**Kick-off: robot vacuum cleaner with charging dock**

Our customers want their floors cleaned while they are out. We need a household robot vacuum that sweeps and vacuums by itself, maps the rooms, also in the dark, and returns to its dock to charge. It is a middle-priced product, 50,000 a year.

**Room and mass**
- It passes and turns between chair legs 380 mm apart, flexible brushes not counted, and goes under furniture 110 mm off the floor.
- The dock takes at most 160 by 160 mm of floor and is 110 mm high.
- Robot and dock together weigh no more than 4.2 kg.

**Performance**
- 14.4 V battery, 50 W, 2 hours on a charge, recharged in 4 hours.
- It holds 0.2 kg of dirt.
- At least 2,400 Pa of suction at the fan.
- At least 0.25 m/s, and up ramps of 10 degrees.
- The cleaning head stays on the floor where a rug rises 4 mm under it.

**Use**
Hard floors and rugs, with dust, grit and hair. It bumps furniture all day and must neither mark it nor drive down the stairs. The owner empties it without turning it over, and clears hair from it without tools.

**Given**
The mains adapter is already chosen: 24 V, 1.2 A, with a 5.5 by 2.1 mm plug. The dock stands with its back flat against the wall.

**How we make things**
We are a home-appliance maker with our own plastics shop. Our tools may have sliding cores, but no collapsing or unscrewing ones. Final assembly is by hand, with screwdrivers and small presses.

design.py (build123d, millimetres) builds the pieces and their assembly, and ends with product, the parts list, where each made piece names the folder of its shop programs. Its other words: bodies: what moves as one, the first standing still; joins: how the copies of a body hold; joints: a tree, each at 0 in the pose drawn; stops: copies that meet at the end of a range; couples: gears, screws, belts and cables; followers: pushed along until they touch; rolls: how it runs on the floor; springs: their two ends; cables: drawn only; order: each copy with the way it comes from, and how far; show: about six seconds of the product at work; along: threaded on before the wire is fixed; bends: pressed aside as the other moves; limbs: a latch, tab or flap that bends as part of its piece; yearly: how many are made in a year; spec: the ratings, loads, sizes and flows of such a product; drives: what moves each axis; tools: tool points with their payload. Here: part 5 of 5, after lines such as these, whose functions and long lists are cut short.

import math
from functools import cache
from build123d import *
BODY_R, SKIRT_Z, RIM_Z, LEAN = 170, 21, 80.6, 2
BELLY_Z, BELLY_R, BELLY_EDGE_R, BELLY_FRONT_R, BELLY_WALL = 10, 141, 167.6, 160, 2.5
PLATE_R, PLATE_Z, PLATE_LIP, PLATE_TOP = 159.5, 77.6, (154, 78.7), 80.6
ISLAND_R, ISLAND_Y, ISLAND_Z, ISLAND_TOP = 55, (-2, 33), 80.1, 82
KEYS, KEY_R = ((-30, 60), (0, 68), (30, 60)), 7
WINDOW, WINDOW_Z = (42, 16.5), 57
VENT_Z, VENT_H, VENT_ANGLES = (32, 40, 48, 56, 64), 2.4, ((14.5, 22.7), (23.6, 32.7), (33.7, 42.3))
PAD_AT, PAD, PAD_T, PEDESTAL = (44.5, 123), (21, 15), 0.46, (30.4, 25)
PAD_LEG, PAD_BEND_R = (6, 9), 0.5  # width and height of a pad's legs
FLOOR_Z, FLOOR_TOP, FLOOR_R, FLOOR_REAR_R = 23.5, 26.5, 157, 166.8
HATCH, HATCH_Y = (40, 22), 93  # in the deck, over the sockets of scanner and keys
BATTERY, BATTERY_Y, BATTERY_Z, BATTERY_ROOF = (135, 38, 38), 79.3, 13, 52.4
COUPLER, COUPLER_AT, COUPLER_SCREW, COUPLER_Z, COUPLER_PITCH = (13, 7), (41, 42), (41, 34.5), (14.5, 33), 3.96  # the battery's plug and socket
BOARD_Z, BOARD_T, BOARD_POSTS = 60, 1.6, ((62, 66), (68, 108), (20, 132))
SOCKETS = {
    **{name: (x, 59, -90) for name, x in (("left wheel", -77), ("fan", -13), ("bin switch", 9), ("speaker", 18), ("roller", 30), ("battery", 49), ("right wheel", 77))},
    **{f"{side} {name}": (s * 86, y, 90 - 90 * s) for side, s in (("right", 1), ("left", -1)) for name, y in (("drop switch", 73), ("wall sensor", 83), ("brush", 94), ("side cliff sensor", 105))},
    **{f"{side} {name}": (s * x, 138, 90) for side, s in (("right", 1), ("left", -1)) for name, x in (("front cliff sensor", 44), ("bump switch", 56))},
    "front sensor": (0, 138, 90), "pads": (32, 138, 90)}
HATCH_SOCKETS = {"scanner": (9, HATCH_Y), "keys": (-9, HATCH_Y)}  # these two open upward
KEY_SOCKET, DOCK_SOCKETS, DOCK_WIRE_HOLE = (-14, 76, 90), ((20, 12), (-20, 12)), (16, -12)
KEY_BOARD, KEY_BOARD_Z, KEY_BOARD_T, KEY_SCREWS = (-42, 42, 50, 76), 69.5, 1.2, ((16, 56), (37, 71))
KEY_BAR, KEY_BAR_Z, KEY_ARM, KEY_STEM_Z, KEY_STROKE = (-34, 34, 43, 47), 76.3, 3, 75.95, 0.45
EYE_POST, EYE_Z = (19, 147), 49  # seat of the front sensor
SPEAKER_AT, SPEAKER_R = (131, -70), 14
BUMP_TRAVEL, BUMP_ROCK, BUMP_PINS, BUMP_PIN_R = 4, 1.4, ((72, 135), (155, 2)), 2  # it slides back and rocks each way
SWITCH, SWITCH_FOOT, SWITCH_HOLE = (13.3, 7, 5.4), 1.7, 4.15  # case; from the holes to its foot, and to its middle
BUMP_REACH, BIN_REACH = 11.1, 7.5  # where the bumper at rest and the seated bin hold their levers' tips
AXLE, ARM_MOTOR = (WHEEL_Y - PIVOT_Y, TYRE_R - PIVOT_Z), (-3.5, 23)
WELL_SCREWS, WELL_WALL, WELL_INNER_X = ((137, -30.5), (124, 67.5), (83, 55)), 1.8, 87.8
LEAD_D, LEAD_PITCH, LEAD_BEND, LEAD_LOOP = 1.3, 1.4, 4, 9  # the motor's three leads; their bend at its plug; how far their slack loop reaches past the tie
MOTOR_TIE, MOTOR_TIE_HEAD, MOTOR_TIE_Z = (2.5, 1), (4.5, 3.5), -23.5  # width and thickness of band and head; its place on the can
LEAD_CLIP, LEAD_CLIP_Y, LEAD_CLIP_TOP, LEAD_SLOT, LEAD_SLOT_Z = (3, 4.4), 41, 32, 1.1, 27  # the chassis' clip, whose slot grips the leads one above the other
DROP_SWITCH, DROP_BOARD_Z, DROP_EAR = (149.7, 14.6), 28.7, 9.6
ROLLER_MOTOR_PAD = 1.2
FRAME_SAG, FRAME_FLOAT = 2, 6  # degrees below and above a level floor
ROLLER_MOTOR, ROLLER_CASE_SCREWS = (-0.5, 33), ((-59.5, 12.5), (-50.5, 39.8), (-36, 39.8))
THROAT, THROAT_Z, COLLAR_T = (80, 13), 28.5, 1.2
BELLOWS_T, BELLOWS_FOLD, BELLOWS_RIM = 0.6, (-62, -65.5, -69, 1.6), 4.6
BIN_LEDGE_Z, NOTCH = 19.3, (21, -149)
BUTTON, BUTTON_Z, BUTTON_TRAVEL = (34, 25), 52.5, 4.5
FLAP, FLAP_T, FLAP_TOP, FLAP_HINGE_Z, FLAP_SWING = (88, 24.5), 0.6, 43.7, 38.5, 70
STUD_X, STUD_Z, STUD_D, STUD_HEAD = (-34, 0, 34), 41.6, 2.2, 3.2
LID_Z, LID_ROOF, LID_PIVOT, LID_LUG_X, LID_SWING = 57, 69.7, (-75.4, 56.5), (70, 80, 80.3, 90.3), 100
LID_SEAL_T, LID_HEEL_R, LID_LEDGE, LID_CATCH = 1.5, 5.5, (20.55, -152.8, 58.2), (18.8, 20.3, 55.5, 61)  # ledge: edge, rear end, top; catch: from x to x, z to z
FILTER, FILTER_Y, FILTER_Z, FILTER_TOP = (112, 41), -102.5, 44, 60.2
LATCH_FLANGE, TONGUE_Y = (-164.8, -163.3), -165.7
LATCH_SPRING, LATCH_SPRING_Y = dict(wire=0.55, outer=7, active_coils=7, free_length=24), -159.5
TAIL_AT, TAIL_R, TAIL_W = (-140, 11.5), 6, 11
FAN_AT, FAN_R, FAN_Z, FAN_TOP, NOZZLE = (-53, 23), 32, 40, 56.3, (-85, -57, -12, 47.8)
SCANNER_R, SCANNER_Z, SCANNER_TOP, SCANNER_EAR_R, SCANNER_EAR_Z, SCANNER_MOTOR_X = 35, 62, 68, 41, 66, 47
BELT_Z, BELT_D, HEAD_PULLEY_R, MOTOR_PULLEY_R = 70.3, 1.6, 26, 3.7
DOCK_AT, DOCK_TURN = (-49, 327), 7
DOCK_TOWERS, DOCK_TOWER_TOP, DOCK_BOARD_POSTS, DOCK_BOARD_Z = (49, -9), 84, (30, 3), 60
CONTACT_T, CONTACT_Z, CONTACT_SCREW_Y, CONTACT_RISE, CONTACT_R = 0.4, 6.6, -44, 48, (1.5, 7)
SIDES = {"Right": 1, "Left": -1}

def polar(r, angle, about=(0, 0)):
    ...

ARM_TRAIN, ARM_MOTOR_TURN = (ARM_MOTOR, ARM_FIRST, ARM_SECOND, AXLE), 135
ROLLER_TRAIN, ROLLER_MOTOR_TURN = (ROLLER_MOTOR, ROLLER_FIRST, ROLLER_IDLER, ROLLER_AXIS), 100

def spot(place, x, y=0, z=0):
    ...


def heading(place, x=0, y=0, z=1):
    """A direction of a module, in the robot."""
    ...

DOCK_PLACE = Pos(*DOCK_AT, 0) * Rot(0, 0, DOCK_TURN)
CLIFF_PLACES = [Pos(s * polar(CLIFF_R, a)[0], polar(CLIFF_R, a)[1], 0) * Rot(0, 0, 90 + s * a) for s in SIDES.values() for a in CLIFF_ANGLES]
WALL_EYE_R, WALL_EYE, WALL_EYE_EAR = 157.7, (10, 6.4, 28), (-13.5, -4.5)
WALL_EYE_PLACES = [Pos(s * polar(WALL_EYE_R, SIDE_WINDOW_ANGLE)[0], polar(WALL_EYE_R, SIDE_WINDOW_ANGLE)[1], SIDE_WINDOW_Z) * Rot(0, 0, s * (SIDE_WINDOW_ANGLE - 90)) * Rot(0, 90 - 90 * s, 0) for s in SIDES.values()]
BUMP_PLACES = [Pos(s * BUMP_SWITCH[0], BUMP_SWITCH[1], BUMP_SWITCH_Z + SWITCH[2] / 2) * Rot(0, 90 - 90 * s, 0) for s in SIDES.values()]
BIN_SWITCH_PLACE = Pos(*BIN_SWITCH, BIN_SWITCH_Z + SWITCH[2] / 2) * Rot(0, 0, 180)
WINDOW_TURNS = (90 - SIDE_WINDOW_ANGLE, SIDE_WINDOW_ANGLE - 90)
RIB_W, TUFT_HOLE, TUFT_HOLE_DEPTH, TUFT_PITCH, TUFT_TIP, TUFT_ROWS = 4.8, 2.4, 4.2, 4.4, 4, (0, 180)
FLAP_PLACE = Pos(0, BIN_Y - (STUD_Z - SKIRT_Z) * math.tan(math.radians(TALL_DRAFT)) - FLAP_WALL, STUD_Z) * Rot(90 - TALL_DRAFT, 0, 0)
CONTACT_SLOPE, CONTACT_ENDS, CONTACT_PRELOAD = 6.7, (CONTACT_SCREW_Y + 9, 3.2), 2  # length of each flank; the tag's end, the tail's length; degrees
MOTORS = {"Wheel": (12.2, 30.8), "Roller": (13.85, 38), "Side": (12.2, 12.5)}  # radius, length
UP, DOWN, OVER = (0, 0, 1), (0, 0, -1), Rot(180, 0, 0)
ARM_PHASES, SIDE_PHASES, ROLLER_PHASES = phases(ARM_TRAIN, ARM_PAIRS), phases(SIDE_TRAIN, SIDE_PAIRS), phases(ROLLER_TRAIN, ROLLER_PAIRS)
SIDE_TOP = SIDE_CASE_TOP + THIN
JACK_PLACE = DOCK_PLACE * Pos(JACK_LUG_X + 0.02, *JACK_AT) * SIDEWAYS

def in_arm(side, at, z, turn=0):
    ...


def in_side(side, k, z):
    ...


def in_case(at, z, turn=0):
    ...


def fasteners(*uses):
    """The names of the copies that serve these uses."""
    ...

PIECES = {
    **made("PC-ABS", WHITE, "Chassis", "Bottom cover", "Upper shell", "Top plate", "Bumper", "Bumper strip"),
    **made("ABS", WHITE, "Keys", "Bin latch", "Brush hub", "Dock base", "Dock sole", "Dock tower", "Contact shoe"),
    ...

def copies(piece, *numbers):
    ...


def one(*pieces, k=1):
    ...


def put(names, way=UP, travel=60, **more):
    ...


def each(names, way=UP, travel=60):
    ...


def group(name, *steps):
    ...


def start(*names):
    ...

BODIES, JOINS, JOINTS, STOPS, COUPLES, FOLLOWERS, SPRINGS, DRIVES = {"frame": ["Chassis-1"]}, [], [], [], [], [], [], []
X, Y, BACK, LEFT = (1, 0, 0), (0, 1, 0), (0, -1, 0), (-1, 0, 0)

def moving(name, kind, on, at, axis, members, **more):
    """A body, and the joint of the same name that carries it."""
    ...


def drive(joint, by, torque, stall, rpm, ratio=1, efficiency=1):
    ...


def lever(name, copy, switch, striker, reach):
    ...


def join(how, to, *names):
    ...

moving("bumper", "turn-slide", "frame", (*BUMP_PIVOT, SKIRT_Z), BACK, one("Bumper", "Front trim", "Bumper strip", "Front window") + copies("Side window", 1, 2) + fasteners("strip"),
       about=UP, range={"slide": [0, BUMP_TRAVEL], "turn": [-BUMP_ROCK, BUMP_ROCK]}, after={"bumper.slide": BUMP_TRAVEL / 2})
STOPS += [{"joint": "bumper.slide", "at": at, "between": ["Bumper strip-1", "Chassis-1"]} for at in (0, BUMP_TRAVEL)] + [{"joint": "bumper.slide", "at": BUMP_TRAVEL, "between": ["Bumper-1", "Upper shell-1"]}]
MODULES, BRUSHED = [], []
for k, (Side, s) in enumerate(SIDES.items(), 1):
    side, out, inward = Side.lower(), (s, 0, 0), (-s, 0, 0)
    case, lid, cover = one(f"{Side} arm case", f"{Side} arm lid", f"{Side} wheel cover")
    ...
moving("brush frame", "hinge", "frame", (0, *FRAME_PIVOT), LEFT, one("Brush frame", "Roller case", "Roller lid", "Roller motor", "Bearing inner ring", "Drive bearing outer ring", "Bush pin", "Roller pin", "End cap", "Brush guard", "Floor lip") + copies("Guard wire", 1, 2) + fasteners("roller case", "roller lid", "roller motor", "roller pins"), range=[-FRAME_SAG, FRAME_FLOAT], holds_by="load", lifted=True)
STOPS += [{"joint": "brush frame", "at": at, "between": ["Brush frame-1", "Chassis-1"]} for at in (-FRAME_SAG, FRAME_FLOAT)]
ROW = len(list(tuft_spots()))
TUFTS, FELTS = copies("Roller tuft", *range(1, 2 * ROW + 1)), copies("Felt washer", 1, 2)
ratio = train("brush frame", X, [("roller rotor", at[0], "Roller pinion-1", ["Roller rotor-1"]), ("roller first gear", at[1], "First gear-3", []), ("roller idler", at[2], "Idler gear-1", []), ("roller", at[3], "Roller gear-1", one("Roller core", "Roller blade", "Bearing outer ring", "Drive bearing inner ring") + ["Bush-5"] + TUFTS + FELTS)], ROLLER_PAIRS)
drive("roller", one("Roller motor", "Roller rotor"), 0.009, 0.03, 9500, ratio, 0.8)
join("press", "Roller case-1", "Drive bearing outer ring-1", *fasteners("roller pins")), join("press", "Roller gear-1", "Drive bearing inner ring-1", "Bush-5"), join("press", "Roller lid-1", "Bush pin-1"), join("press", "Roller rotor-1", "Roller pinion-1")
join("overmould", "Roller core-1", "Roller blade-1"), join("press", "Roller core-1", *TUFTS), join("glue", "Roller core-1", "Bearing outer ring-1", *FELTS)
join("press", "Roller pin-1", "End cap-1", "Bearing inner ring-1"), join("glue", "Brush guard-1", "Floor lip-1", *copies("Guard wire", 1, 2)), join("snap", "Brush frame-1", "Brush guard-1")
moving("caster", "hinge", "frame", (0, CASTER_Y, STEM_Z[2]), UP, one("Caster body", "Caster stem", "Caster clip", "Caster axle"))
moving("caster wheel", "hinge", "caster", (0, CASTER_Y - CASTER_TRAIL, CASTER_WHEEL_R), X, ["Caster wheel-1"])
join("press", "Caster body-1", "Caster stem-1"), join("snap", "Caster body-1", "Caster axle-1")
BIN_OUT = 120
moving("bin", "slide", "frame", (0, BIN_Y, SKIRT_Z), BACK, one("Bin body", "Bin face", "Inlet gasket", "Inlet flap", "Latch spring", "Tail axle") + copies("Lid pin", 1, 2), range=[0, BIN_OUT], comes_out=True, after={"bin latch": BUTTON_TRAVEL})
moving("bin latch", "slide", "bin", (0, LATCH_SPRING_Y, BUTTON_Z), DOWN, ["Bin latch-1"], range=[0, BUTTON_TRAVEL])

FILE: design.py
# The lid is swung by hand; shut, the two catches hold it on its seal, and open it lies on its heels. The filter cassette pulls out of it by hand
moving("bin lid", "hinge", "bin", (0, *LID_PIVOT), LEFT, one("Bin lid", "Lid seal", "Filter frame", "Filter mesh", "Filter foam", "HEPA filter"), range=[0, LID_SWING], after={"bin latch": BUTTON_TRAVEL, "bin": BIN_OUT}, holds_by="hand")
moving("tail roller", "hinge", "bin", (0, *TAIL_AT), X, ["Tail roller-1"])
lever("bin switch", "Switch lever-3", BIN_SWITCH_PLACE, "Bin body-1", BIN_REACH)
STOPS += [{"joint": "bin latch", "at": at, "between": ["Bin latch-1", "Bin face-1"]} for at in (0, BUTTON_TRAVEL)] + [{"joint": "bin lid", "at": LID_SWING, "between": ["Bin lid-1", "Bin body-1"]}]
SPRINGS.append({"copy": "Latch spring-1", "from": ["bin", (0, LATCH_SPRING_Y, SKIRT_Z)], "to": ["bin latch", (0, LATCH_SPRING_Y, BUTTON_Z - BUTTON[1] / 2)]})
join("weld", "Bin body-1", "Bin face-1"), join("press", "Bin body-1", "Tail axle-1"), join("glue", "Bin body-1", "Inlet gasket-1", *copies("Lid pin", 1, 2)), join("glue", "Bin lid-1", "Lid seal-1"), join("press", "Bin lid-1", "Filter frame-1")
join("snap", "Bin body-1", "Inlet flap-1"), join("snap", "Filter frame-1", "HEPA filter-1")

moving("fan", "hinge", "frame", (*FAN_AT, FAN_Z), UP, ["Impeller-1"])
drive("fan", one("Fan", "Impeller"), 0.01, 0.015, 17000)
moving("scanner", "hinge", "frame", (0, 0, SCANNER_TOP), UP, ["Scanner head-1"])
moving("scanner motor", "hinge", "frame", (SCANNER_MOTOR_X, 0, SCANNER_TOP), UP, ["Scanner pulley-1"])
COUPLES.append({"follows": "scanner motor", "drive": "scanner", "between": ["Scanner pulley-1", "Scanner head-1"], "belt": "Scanner belt-1"})
drive("scanner", one("Scanner base", "Scanner pulley"), 0.001, 0.002, 1900, (HEAD_PULLEY_R + BELT_D / 2) / (MOTOR_PULLEY_R + BELT_D / 2), 0.8)

LIMBS = [{"name": f"{name} key", "of": "Keys-1", "box": [(x - KEY_R, KEY_BAR[3] + 0.1, KEY_STEM_Z - 1), (x + KEY_R, y + KEY_R, ISLAND_TOP + 1)], "at": (x, KEY_BAR[3] + 0.1, (KEY_BAR_Z + PLATE_Z) / 2), "axis": LEFT,
              "range": [0, round(math.degrees(KEY_STROKE / (y - KEY_BAR[3])), 2)]} for name, (x, y) in zip(("spot", "start", "home"), KEYS)]
LIMBS.append({"name": "inlet flap", "of": "Inlet flap-1", "box": [(-FLAP[0], -FLAP[1], -1), (FLAP[0], FLAP_HINGE_Z - STUD_Z, 2)], "at": spot(FLAP_PLACE, 0, FLAP_HINGE_Z - STUD_Z, FLAP_T / 2), "axis": LEFT, "range": [0, FLAP_SWING]})
for Side, s in SIDES.items():
    x0, x1, low, high = LID_CATCH
    xs, root = sorted((s * (x0 - 0.3), s * (NOTCH[0] + 0.5))), LATCH_FLANGE[0] + 0.3
    LIMBS.append({"name": f"{Side.lower()} lid catch", "of": "Bin face-1", "box": [(xs[0], root, low - 0.5), (xs[1], NOTCH[1], high + 0.5)], "at": (s * (x0 + x1) / 2, root, LID_LEDGE[2]), "axis": (0, 0, s), "range": [0, 3]})
    FOLLOWERS.append({"joint": LIMBS[-1]["name"], "between": [LIMBS[-1]["name"], "Bin lid-1"], "toward": -1})

join("snap", "Upper shell-1", "Top plate-1"), join("glue", "Top plate-1", "Key panel-1"), join("glue", "Upper shell-1", "Rear trim-1", "Keys-1"), join("weld", "Turret ring-1", "Turret cap-1")
join("glue", "Bumper-1", "Front trim-1", "Front window-1", *copies("Side window", 1, 2)), join("glue", "Chassis-1", "Speaker-1", "Fan gasket-1", *copies("Charging pad", 1, 2), *copies("Battery pad", 1, 2))
join("weld", "Air duct-1", "Duct lid-1"), join("glue", "Air duct-1", "Outlet gasket-1", "Fan gasket-2", "Silencer-1")
join("glue", "Dock tower-1", "Dock window-1", "Light pipe-1"), join("glue", "Dock sole-1", *copies("Foot", 1, 2, 3, 4)), JOINS.extend([*one("Contact shoe", "Dock contact", k=k), "glue"] for k in (1, 2))
join("snap", "Battery socket-1", "Battery plug-1")
DOCK = one("Dock base", "Dock sole", "Dock tower", "Dock window", "Dock board", "Beacon mask", "Light pipe", "Jack", "Jack nut") + copies("Dock contact", 1, 2) + copies("Contact shoe", 1, 2) + copies("Foot", 1, 2, 3, 4) + fasteners("dock tower", "dock board", "sole", "contacts")
TRIP = 300
moving("dock", "slide", "frame", (*DOCK_AT, 0), Y, DOCK, range=[0, TRIP], loose=True)
DOCK_BACK = (*polar(1, 90 + DOCK_TURN), 0)


def out_of_roller(angle):
    return (0, *polar(1, 90 + angle + ROLLER_PHASES[3]))


# The leads of the chassis' parts are plugged in once the main board is screwed down, and the dock's before its tower goes on. Those of scanner and keys
# hang out through the deck's hatch while the upper shell comes down, and are plugged in from above before the top plate covers it. The gears are greased before their lids go on.
# Each wheel motor goes in with its plug toward the arm's pivot. Its leads are tied to the can, and are pressed into the chassis' clip with their loop laid, before the wheel's cover goes on.
ORDER = [
    *MODULES,
    group("end cap", start("End cap-1"), put("Roller pin-1", X, 20)),
    group("roller", start("Roller core-1"), put("Roller blade-1", UP, 30, in_place="poured"), *(put(row, out_of_roller(a), 12) for row, a in zip((TUFTS[:ROW], TUFTS[ROW:]), TUFT_ROWS)), put(one("Bearing outer ring", "Bearing inner ring"), LEFT, 12), put(FELTS[0], LEFT, 10), put(FELTS[1], X, 10), put("@end cap", LEFT, 15)),
    group("roller case", start("Roller case-1"), put(one("Roller motor", "Roller rotor"), LEFT, 20), put(fasteners("roller motor"), X, 20), put("Roller pinion-1", X, 20), put(fasteners("roller pins"), X, 20), put(one("Drive bearing outer ring", "Drive bearing inner ring"), X, 20)),
    group("roller gear", start("Roller gear-1"), put("Bush-5", X, 10)), group("roller lid", start("Roller lid-1"), put("Bush pin-1", X, 15)),
    group("guard", start("Brush guard-1"), put("Floor lip-1", UP, 15), put(copies("Guard wire", 1, 2), DOWN, 15)),
    group("brush frame", start("Brush frame-1"), put("@roller", DOWN, 40), put("@roller case", X, 50), put(fasteners("roller case"), X, 20), *each(["@roller gear", "First gear-3", "Idler gear-1", "@roller lid"], X, 25), put(fasteners("roller lid"), X, 20), put("@guard", DOWN, 20), put("Bellows-1", BACK, 20)),
    group("caster wheel", start("Caster wheel-1"), put("Caster axle-1", X, 40)),
    group("caster", start("Caster body-1"), put("Caster stem-1", UP, 15), put("@caster wheel", DOWN, 25)),
    group("duct", start("Air duct-1"), put("Duct lid-1", UP, 10), put("Outlet gasket-1", BACK, 10), put("Fan gasket-2", DOWN, 40), put("Silencer-1", DOWN, 40)),
    group("turret", start("Turret ring-1"), put("Turret cap-1", UP, 15)),
    group("upper shell", start("Upper shell-1"), put("Rear trim-1", UP, 10), put("@turret", UP, 10), put(fasteners("turret"), DOWN, 60), put(one("Scanner base", "Scanner head", "Scanner pulley", "Scanner belt"), DOWN, 80), put(fasteners("scanner"), DOWN, 50), put("Key board-1", DOWN, 55), put(fasteners("keys"), DOWN, 60), put("Keys-1", UP, 10)),
    group("top plate", start("Top plate-1"), put("Key panel-1", UP, 10)),
    group("bumper", start("Bumper-1"), put("Front trim-1", UP, 10), put("Front window-1", BACK, 20), *(put(f"Side window-{k}", (*polar(-1, 90 - a), 0), 20) for k, a in enumerate(WINDOW_TURNS, 1))),
    group("filter", start("Filter frame-1"), *each(one("Filter mesh", "Filter foam", "HEPA filter"), UP, 20)),
    group("bin lid", start("Bin lid-1"), put("Lid seal-1", DOWN, 10), put("@filter", DOWN, 10)),
    group("tail roller", start("Tail roller-1"), put("Tail axle-1", X, 20)),
    group("bin", start("Bin body-1"), put("Inlet flap-1", BACK, 10), put("@tail roller", DOWN, 15), put("Latch spring-1", UP, 45), put("Bin latch-1", UP, 40), put("@bin lid", UP, 40), put("Lid pin-1", X, 35), put("Lid pin-2", LEFT, 35), put("Bin face-1", BACK, 30), put("Inlet gasket-1", Y, 10)),
    group("dock tower", start("Dock tower-1"), put("Dock window-1", [-v for v in DOCK_BACK], 40), put("Light pipe-1", UP, 45)),
    *(group(f"contact {k}", start(f"Dock contact-{k}"), put(f"Contact shoe-{k}", DOWN, 10)) for k in (1, 2)),
    group("dock", start("Dock base-1"), *each(["@contact 1", "@contact 2"], DOWN, 20), put(fasteners("contacts"), DOWN, 20), put("Jack-1", heading(JACK_PLACE), 20), put("Jack nut-1", heading(JACK_PLACE, z=-1), 12),
          *each(one("Beacon mask", "Dock board"), UP, 40), put(fasteners("dock board"), UP, 40), put("@dock tower", UP, 80), put(fasteners("dock tower"), DOWN, 100),
          put("Dock sole-1", DOWN, 10), put(fasteners("sole"), DOWN, 15), put(copies("Foot", 1, 2, 3, 4), DOWN, 5)),
    start("Chassis-1"),
    put(copies("Cliff sensor", 1, 2, 3, 4), DOWN, 25), put(fasteners("cliff"), DOWN, 25), put(copies("Charging pad", 1, 2), DOWN, 15), put("@caster", DOWN, 40), put("Caster clip-1", LEFT, 9),
    put("Bumper spring-1"), put(fasteners("leaf")), *(put(one("Switch", "Switch lever", k=k)) for k in (1, 2, 3)), put(fasteners("bump switches", "bin switch")),
    *(put(one("Drop switch", "Drop lever", k=k)) for k in (1, 2)), put(fasteners("drop switches")), put(copies("Wall sensor", 1, 2)), put(fasteners("wall sensors")), put("Speaker-1"),
    put("Battery socket-1"), put(fasteners("battery socket")), put(copies("Battery pad", 1, 2), DOWN),
    put("@right side drive", UP, 70), put("@left side drive", UP, 70), put(fasteners("side drives")), put("@right arm", UP, 80), put("@left arm", UP, 80),
    put(one("Right wheel cover", "Left wheel cover")), put(fasteners("wells")), put(copies("Arm spring", 1, 2), UP, 20),
    put("Fan gasket-1"), put(one("Fan", "Impeller")), put("@duct"), put(fasteners("duct")), put("Front sensor-1"), put(fasteners("front sensor")), put("Main board-1"), put(fasteners("main board")),
    put("@brush frame", DOWN), put(copies("Hinge cap", 1, 2), DOWN, 20), put(fasteners("hinge"), DOWN, 30),
    put("@bumper", Y, 190), put("Bumper strip-1", DOWN, 30), put(fasteners("strip"), DOWN, 30),
    put("Battery-1", DOWN), put("Battery plug-1", DOWN, 25), put("Bottom cover-1", DOWN, 30), put(fasteners("cover"), DOWN, 30), put("@right brush", DOWN, 25), put("@left brush", DOWN, 25),
    put("@bin", BACK, BIN_OUT), put("@upper shell", UP, 70), put(fasteners("shell"), UP, 40), put("@top plate", UP, 35), put("@dock", DOCK_BACK, 50)]

CABLES = []
RED, BLUE, SHEATH = "red plastic", "#2a58b8 plastic", "black rubber"


def toward(a, b):
    return tuple(round((q - p) / math.dist(a, b), 3) for p, q in zip(a, b))


def lead(d, finish, first, way, last, body="frame", on="frame"):
    """A cable from a terminal (place, direction) on a body, through points on another, to a socket."""
    points = [first[0], *way, last[0]]
    CABLES.append({"d": d, "finish": finish, "through": [[body, *first], *([on, b, toward(a, c)] for a, b, c in zip(points, way, points[2:])), [on, *last]]})


def socket(name, beside=0):
    if name in HATCH_SOCKETS:
        x, y = HATCH_SOCKETS[name]
        return (x + beside, y, BOARD_Z + BOARD_T + 4.2), DOWN
    x, y, opens = SOCKETS[name]
    return (*polar(beside, opens + 90, (x, y)), BOARD_Z + BOARD_T + 2.3), (*polar(-1, opens), 0)


def pair(d, terminals, way, name, body="frame", apart=UP):
    """Two wires side by side, from their terminals to a two-pole socket."""
    for terminal, finish, s in zip(terminals, (RED, SHEATH), (-1, 1)):
        lead(d, finish, terminal, [tuple(c + s * a * d * 0.55 for c, a in zip(point, apart)) for point in way], socket(name, s * d * 0.65), body)


def loom(d, terminal, way, name, body="frame", apart=X):
    """Supply and return, with the sheathed signal cores beside them."""
    for finish, s in ((RED, -1), (BLUE, 0), (SHEATH, 1)):
        first, *points = [tuple(c + s * a * d * 1.1 for c, a in zip(point, apart)) for point in (terminal[0], *way)]
        lead(d, finish, (first, terminal[1]), points, socket(name, s * d * 1.1), body)


def wheel_loom(side, s):
    """From the motor's plug under the tie on its can, round a slack loop close to the arm's pivot into the chassis' clip, and up to the board."""
    (r, length), can, out, inward = MOTORS["Wheel"], in_arm(s, ARM_MOTOR, 0, ARM_MOTOR_TURN), (s, 0, 0), (-s, 0, 0)
    plug_r, plug_z = 10.5, -length - 2.8
    for finish, k in ((RED, -1), (BLUE, 0), (SHEATH, 1)):
        beside, inner = k * LEAD_PITCH, s * k * LEAD_PITCH
        z, (board, into) = LEAD_SLOT_Z + LEAD_D / 2 + LEAD_PITCH + inner, socket(f"{side} wheel", beside)
        tied, clipped = spot(can, -r - LEAD_D / 2, beside, MOTOR_TIE_Z), (s * (WELL_INNER_X + LEAD_CLIP[0]), LEAD_CLIP_Y, z)
        crown = (tied[0] + s * (LEAD_LOOP - inner), (tied[1] + LEAD_CLIP_Y) / 2, (tied[2] + z) / 2)
        on_arm = [(spot(can, -plug_r, beside, plug_z), heading(can, -1, 0, 0)), (spot(can, -plug_r - LEAD_BEND, beside, plug_z + LEAD_BEND), out), (tied, out), (crown, toward(tied, (tied[0], LEAD_CLIP_Y, z)))]
        on_frame = [(clipped, inward), ((s * WELL_INNER_X, LEAD_CLIP_Y, z), inward), ((s * (81 + inner), 43.5, 36.5), (0, 0.5, 0.87)), ((board[0], 52, 57), UP), (board, into)]
        CABLES.append({"d": LEAD_D, "finish": finish, "through": [[f"{side} arm", *point] for point in on_arm] + [["frame", *point] for point in on_frame]})


def switch_tags(switch):
    return [(spot(switch, x, -SWITCH_FOOT - 3), heading(switch, 0, -1, 0)) for x in (-4, 0)]


# Rails: the dock gives 24 V 1.2 A through its contacts and the pads to a charge controller, which fills the battery at 1.5 A to 16.8 V by itself, even from flat.
# The battery gives 14.4 V and up to 6 A through its plug, the board's fuse and a main switch to the motor drivers and the fan. The middle key closes that switch and
# the controller holds it; off, the robot draws under 50 uA. From the battery or the dock, one step-down converter makes 5 V 1.5 A, and a second 3.3 V 1 A of that.
# Wheel motors: an H-bridge each (1.5 A at stall, limited to 1 A); their Hall encoders go to counter inputs in a four-core cable beside the motor's two wires.
# Roller (2.4 A peak) and side brushes (0.4 A peak): low-side switches with freewheel diodes and shunts that tell of a jam, two wires each.
# The side motors' wires are on opposite tags, so that both brushes sweep toward the middle.
# Fan: its own driver; four cores carry 14.4 V, return, speed demand and speed. Scanner: five cores for switched 5 V, return, data to the navigation computer, and its motor.
# Cliff, wall and front sensors: 3.3 V, return, emitter and signals to analogue inputs. Bumper, wheel-drop and bin switches: two wires to a pulled-up input.
# Keys: four cores; the middle key stops all drives through the controller, and held down it opens the main switch. Speaker: two wires from its transistor.
for Side, s in SIDES.items():
    side, by = Side.lower(), lambda *points: [(s * x, y, z) for x, y, z in points]
    wheel_loom(side, s)
    tags = [(spot(in_side(s, 0, SIDE_TOP + MOTORS["Side"][1] + 3), dx), UP) for dx in (-9 * s, 9 * s)]
    pair(1, tags, by((97, 107, 67.5), (107, 101, 67.5), (102, 94, 64.2)) if s < 0 else by((97, 94, 63.9)), f"{side} brush")
    wall, (outer, inner) = WALL_EYE_PLACES[s < 0], CLIFF_PLACES[:2] if s > 0 else CLIFF_PLACES[2:]
    lead(1.8, SHEATH, (spot(wall, 0, 0, s * WALL_EYE[2] / 2), UP), by((153, 32, 70.5), (144, 56, 66.5), (125, 82, 64.5), (98, 83, 64)), socket(f"{side} wall sensor"))
    lead(1.8, SHEATH, (spot(outer, 0, 0, FLOOR_TOP + 2), UP), by((135, 73, 45), (123, 97, 61), (100, 105, 65)), socket(f"{side} side cliff sensor"))
    lead(1.8, SHEATH, (spot(inner, 0, 0, FLOOR_TOP + 2), UP), by((46, 146.5, 46), (44, 148, 59)), socket(f"{side} front cliff sensor"))
    pair(0.9, [((s * DROP_SWITCH[0] + dx, DROP_SWITCH[1] - DROP_EAR - 4, DROP_BOARD_Z + BOARD_T), UP) for dx in (-1, 1)], by((150, 2, 48), (149, 14, 63), (145, 40, 65), (138, 62, 64), (120, 71, 63.5), (98, 73, 63.9)), f"{side} drop switch", apart=(0.7, 0, 0.7))
    pair(0.9, switch_tags(BUMP_PLACES[s < 0]), by((62, 122, 41), (60, 131, 50), (57, 144, 55), (56, 145, 62)), f"{side} bump switch", apart=X)
    leg = (s * (PAD_AT[0] - PAD[0] / 2 + PAD_T / 2), PAD_AT[1], BELLY_Z + PAD_LEG[1])
    lead(1.3, RED if s > 0 else SHEATH, (leg, UP), [(35, 126, 33), (33, 143, 50), (33, 146, 60)] if s > 0 else [(-34, 127, 33), (-23, 139.5, 44), (20, 139.5, 46), (30, 145, 53), (31, 146, 61)], socket("pads", -s))
tags = [(spot(in_case(ROLLER_MOTOR, -ROLLER_MOTOR_PAD - MOTORS["Roller"][1] - 3, ROLLER_MOTOR_TURN), 0, y), way) for y, way in ((9, (-0.3, 0.7, 0.65)), (-9, (-0.7, 0, 0.7)))]
pair(1.4, tags, [(36, 11, 43), (30.5, 28, 50), (30, 48, 61)], "roller", "brush frame", X)
pair(0.9, switch_tags(BIN_SWITCH_PLACE), [(35, -55, 52.5), (22, 0, 52), (11, 41, 56), (9, 52, 63)], "bin switch", apart=X)
pair(0.9, [((*polar(SPEAKER_R - 0.7, a, SPEAKER_AT), FLOOR_TOP + 5), UP) for a in (140, 160)], [(114, -60, 47), (100, -56, 57), (70, -46, 55), (34, -24, 55), (26, 5, 55), (19, 42, 57), (18, 52, 63)], "speaker")

for finish, s in ((RED, -1), (BLUE, 0), (SHEATH, 1)):
    (x, y), u = COUPLER_AT, s * COUPLER_PITCH
    z = 18.5 + 2 * s
    lead(1.6, finish, ((BATTERY[0] / 2, BATTERY_Y + 6, z), X), [(78, 74, z), (70, 57.5, z), (x + u + 9, 55, z)], ((x + u, y + COUPLER[1] / 2, z), BACK))
    lead(1.6, finish, ((x + u, y, COUPLER_Z[1]), UP), [(x + u + 3, y, 48), (47 + u, 47, 61)], socket("battery", u))
lead(2.4, SHEATH, ((FAN_AT[0] + 17.2, FAN_AT[1], FAN_Z - 5.5), X), [(-24, 24, 34.8), (-14.5, 32, 42), (-11, 44, 56), (-12, 52, 63)], socket("fan"))
loom(1.1, ((0, SCANNER_R, SCANNER_Z + 3), Y), [(-1, 59, 66.5), (0, 78, 66.5), (1, 96, 67), (4, 102, 71), (8, 98, 74.5), (9, HATCH_Y, 71)], "scanner")
lead(2, SHEATH, ((0, EYE_POST[1] + 4, WINDOW_Z + 3), BACK), [], socket("front sensor"))
loom(0.9, ((*KEY_SOCKET[:2], KEY_BOARD_Z + KEY_BOARD_T + 1.5), Y), [(-15, 86, 69), (-15, 98, 67.5), (-13, 102, 71), (-10, 98, 74.5), (-9, HATCH_Y, 71)], "keys")
for finish, s in ((RED, 1), (SHEATH, -1)):
    feed, out = [(spot(DOCK_PLACE, x + s, y, DOCK_BOARD_Z + BOARD_T + 6), DOWN) for x, y in DOCK_SOCKETS]
    on_dock = lambda *points: [spot(DOCK_PLACE, *point) for point in points]
    way = on_dock((38 * s, -28, 7), (20 * s, -15, 8), (DOCK_WIRE_HOLE[0] * s, DOCK_WIRE_HOLE[1], 16), (8 * s - 6, 4, 34), (s - 20, 20.5, 54), (s - 20, 20.5, 68), (s - 20, 16, 75))
    lead(1.3, finish, (spot(JACK_PLACE, 2 * s, 0, -13), heading(JACK_PLACE, z=-1)), on_dock((41, 10 + 2 * s, 35), (43, 12 + s, 58), (38, 12 + s, 72), (26 + s, 12 + s, 76)), feed, "dock", "dock")
    lead(1.3, finish, (spot(DOCK_PLACE, s * PAD_AT[0], CONTACT_ENDS[0], CONTACT_Z + CONTACT_T / 2), DOCK_BACK), way, out, "dock", "dock")

product = {
    "name": "Laser-guided robot vacuum cleaner with charging dock",
    "yearly": 50000,
    "pieces": PIECES, "bodies": BODIES, "joins": JOINS, "joints": JOINTS, "stops": STOPS, "couples": COUPLES, "followers": FOLLOWERS, "springs": SPRINGS, "drives": DRIVES,
    "limbs": LIMBS,
    "bends": [["Bumper spring-1", "Bumper-1"], ["Bellows-1", "Brush frame-1"], ["Bellows-1", "Brush guard-1"], *BRUSHED],
    # The tail roller stands clear of a level floor, and carries only on a ramp or a sill
    "rolls": {"along": Y, "wheels": [["right wheel", "Tyre-1"], ["left wheel", "Tyre-2"], ["caster wheel", "Caster wheel-1"]]},
    "tools": [{"on": "Bin body-1", "at": (0, FILTER_Y, THROAT_Z), "payload_kg": 0.2}],
    "cables": CABLES,
    "order": ORDER,
    "show": [
        {"move": {"inlet flap": FLAP_SWING}, "seconds": 0.1},
        {"move": {"roll": -TRIP, "dock": TRIP, "scanner": 1800, "fan": 7200, "roller": -3600, "right brush": 900, "left brush": -900}, "seconds": 2.4, "steady": True},
        {"move": {"roll": 0, "dock": 0, "scanner": 3600, "fan": 14400, "roller": -7200, "right brush": 1800, "left brush": -1800}, "seconds": 2.4, "steady": True},
        {"move": {"bumper.slide": BUMP_TRAVEL, "brush frame": FRAME_FLOAT, "inlet flap": 0}, "seconds": 0.3},
        {"move": {"bumper.slide": BUMP_TRAVEL / 2, "bumper.turn": BUMP_ROCK}, "seconds": 0.2}, {"move": {"bumper.slide": 0, "bumper.turn": 0, "brush frame": 0}, "seconds": 0.3},
        {"move": {"bin latch": BUTTON_TRAVEL}, "seconds": 0.3}, {"move": {"bin": BIN_OUT}, "seconds": 0.8}],
    "spec": {"grams": 3670, "volts": 14.4, "watts": 50, "run_hours": 2,
             "flows": [{"of": "air", "in": (0, BELLOWS_FOLD[0], THROAT_Z), "out": (*polar(BELLY_FRONT_R, 180 + sum(VENT_ANGLES[1]) / 2), VENT_Z[2]), "open": {"inlet flap": FLAP_SWING}}]},
}
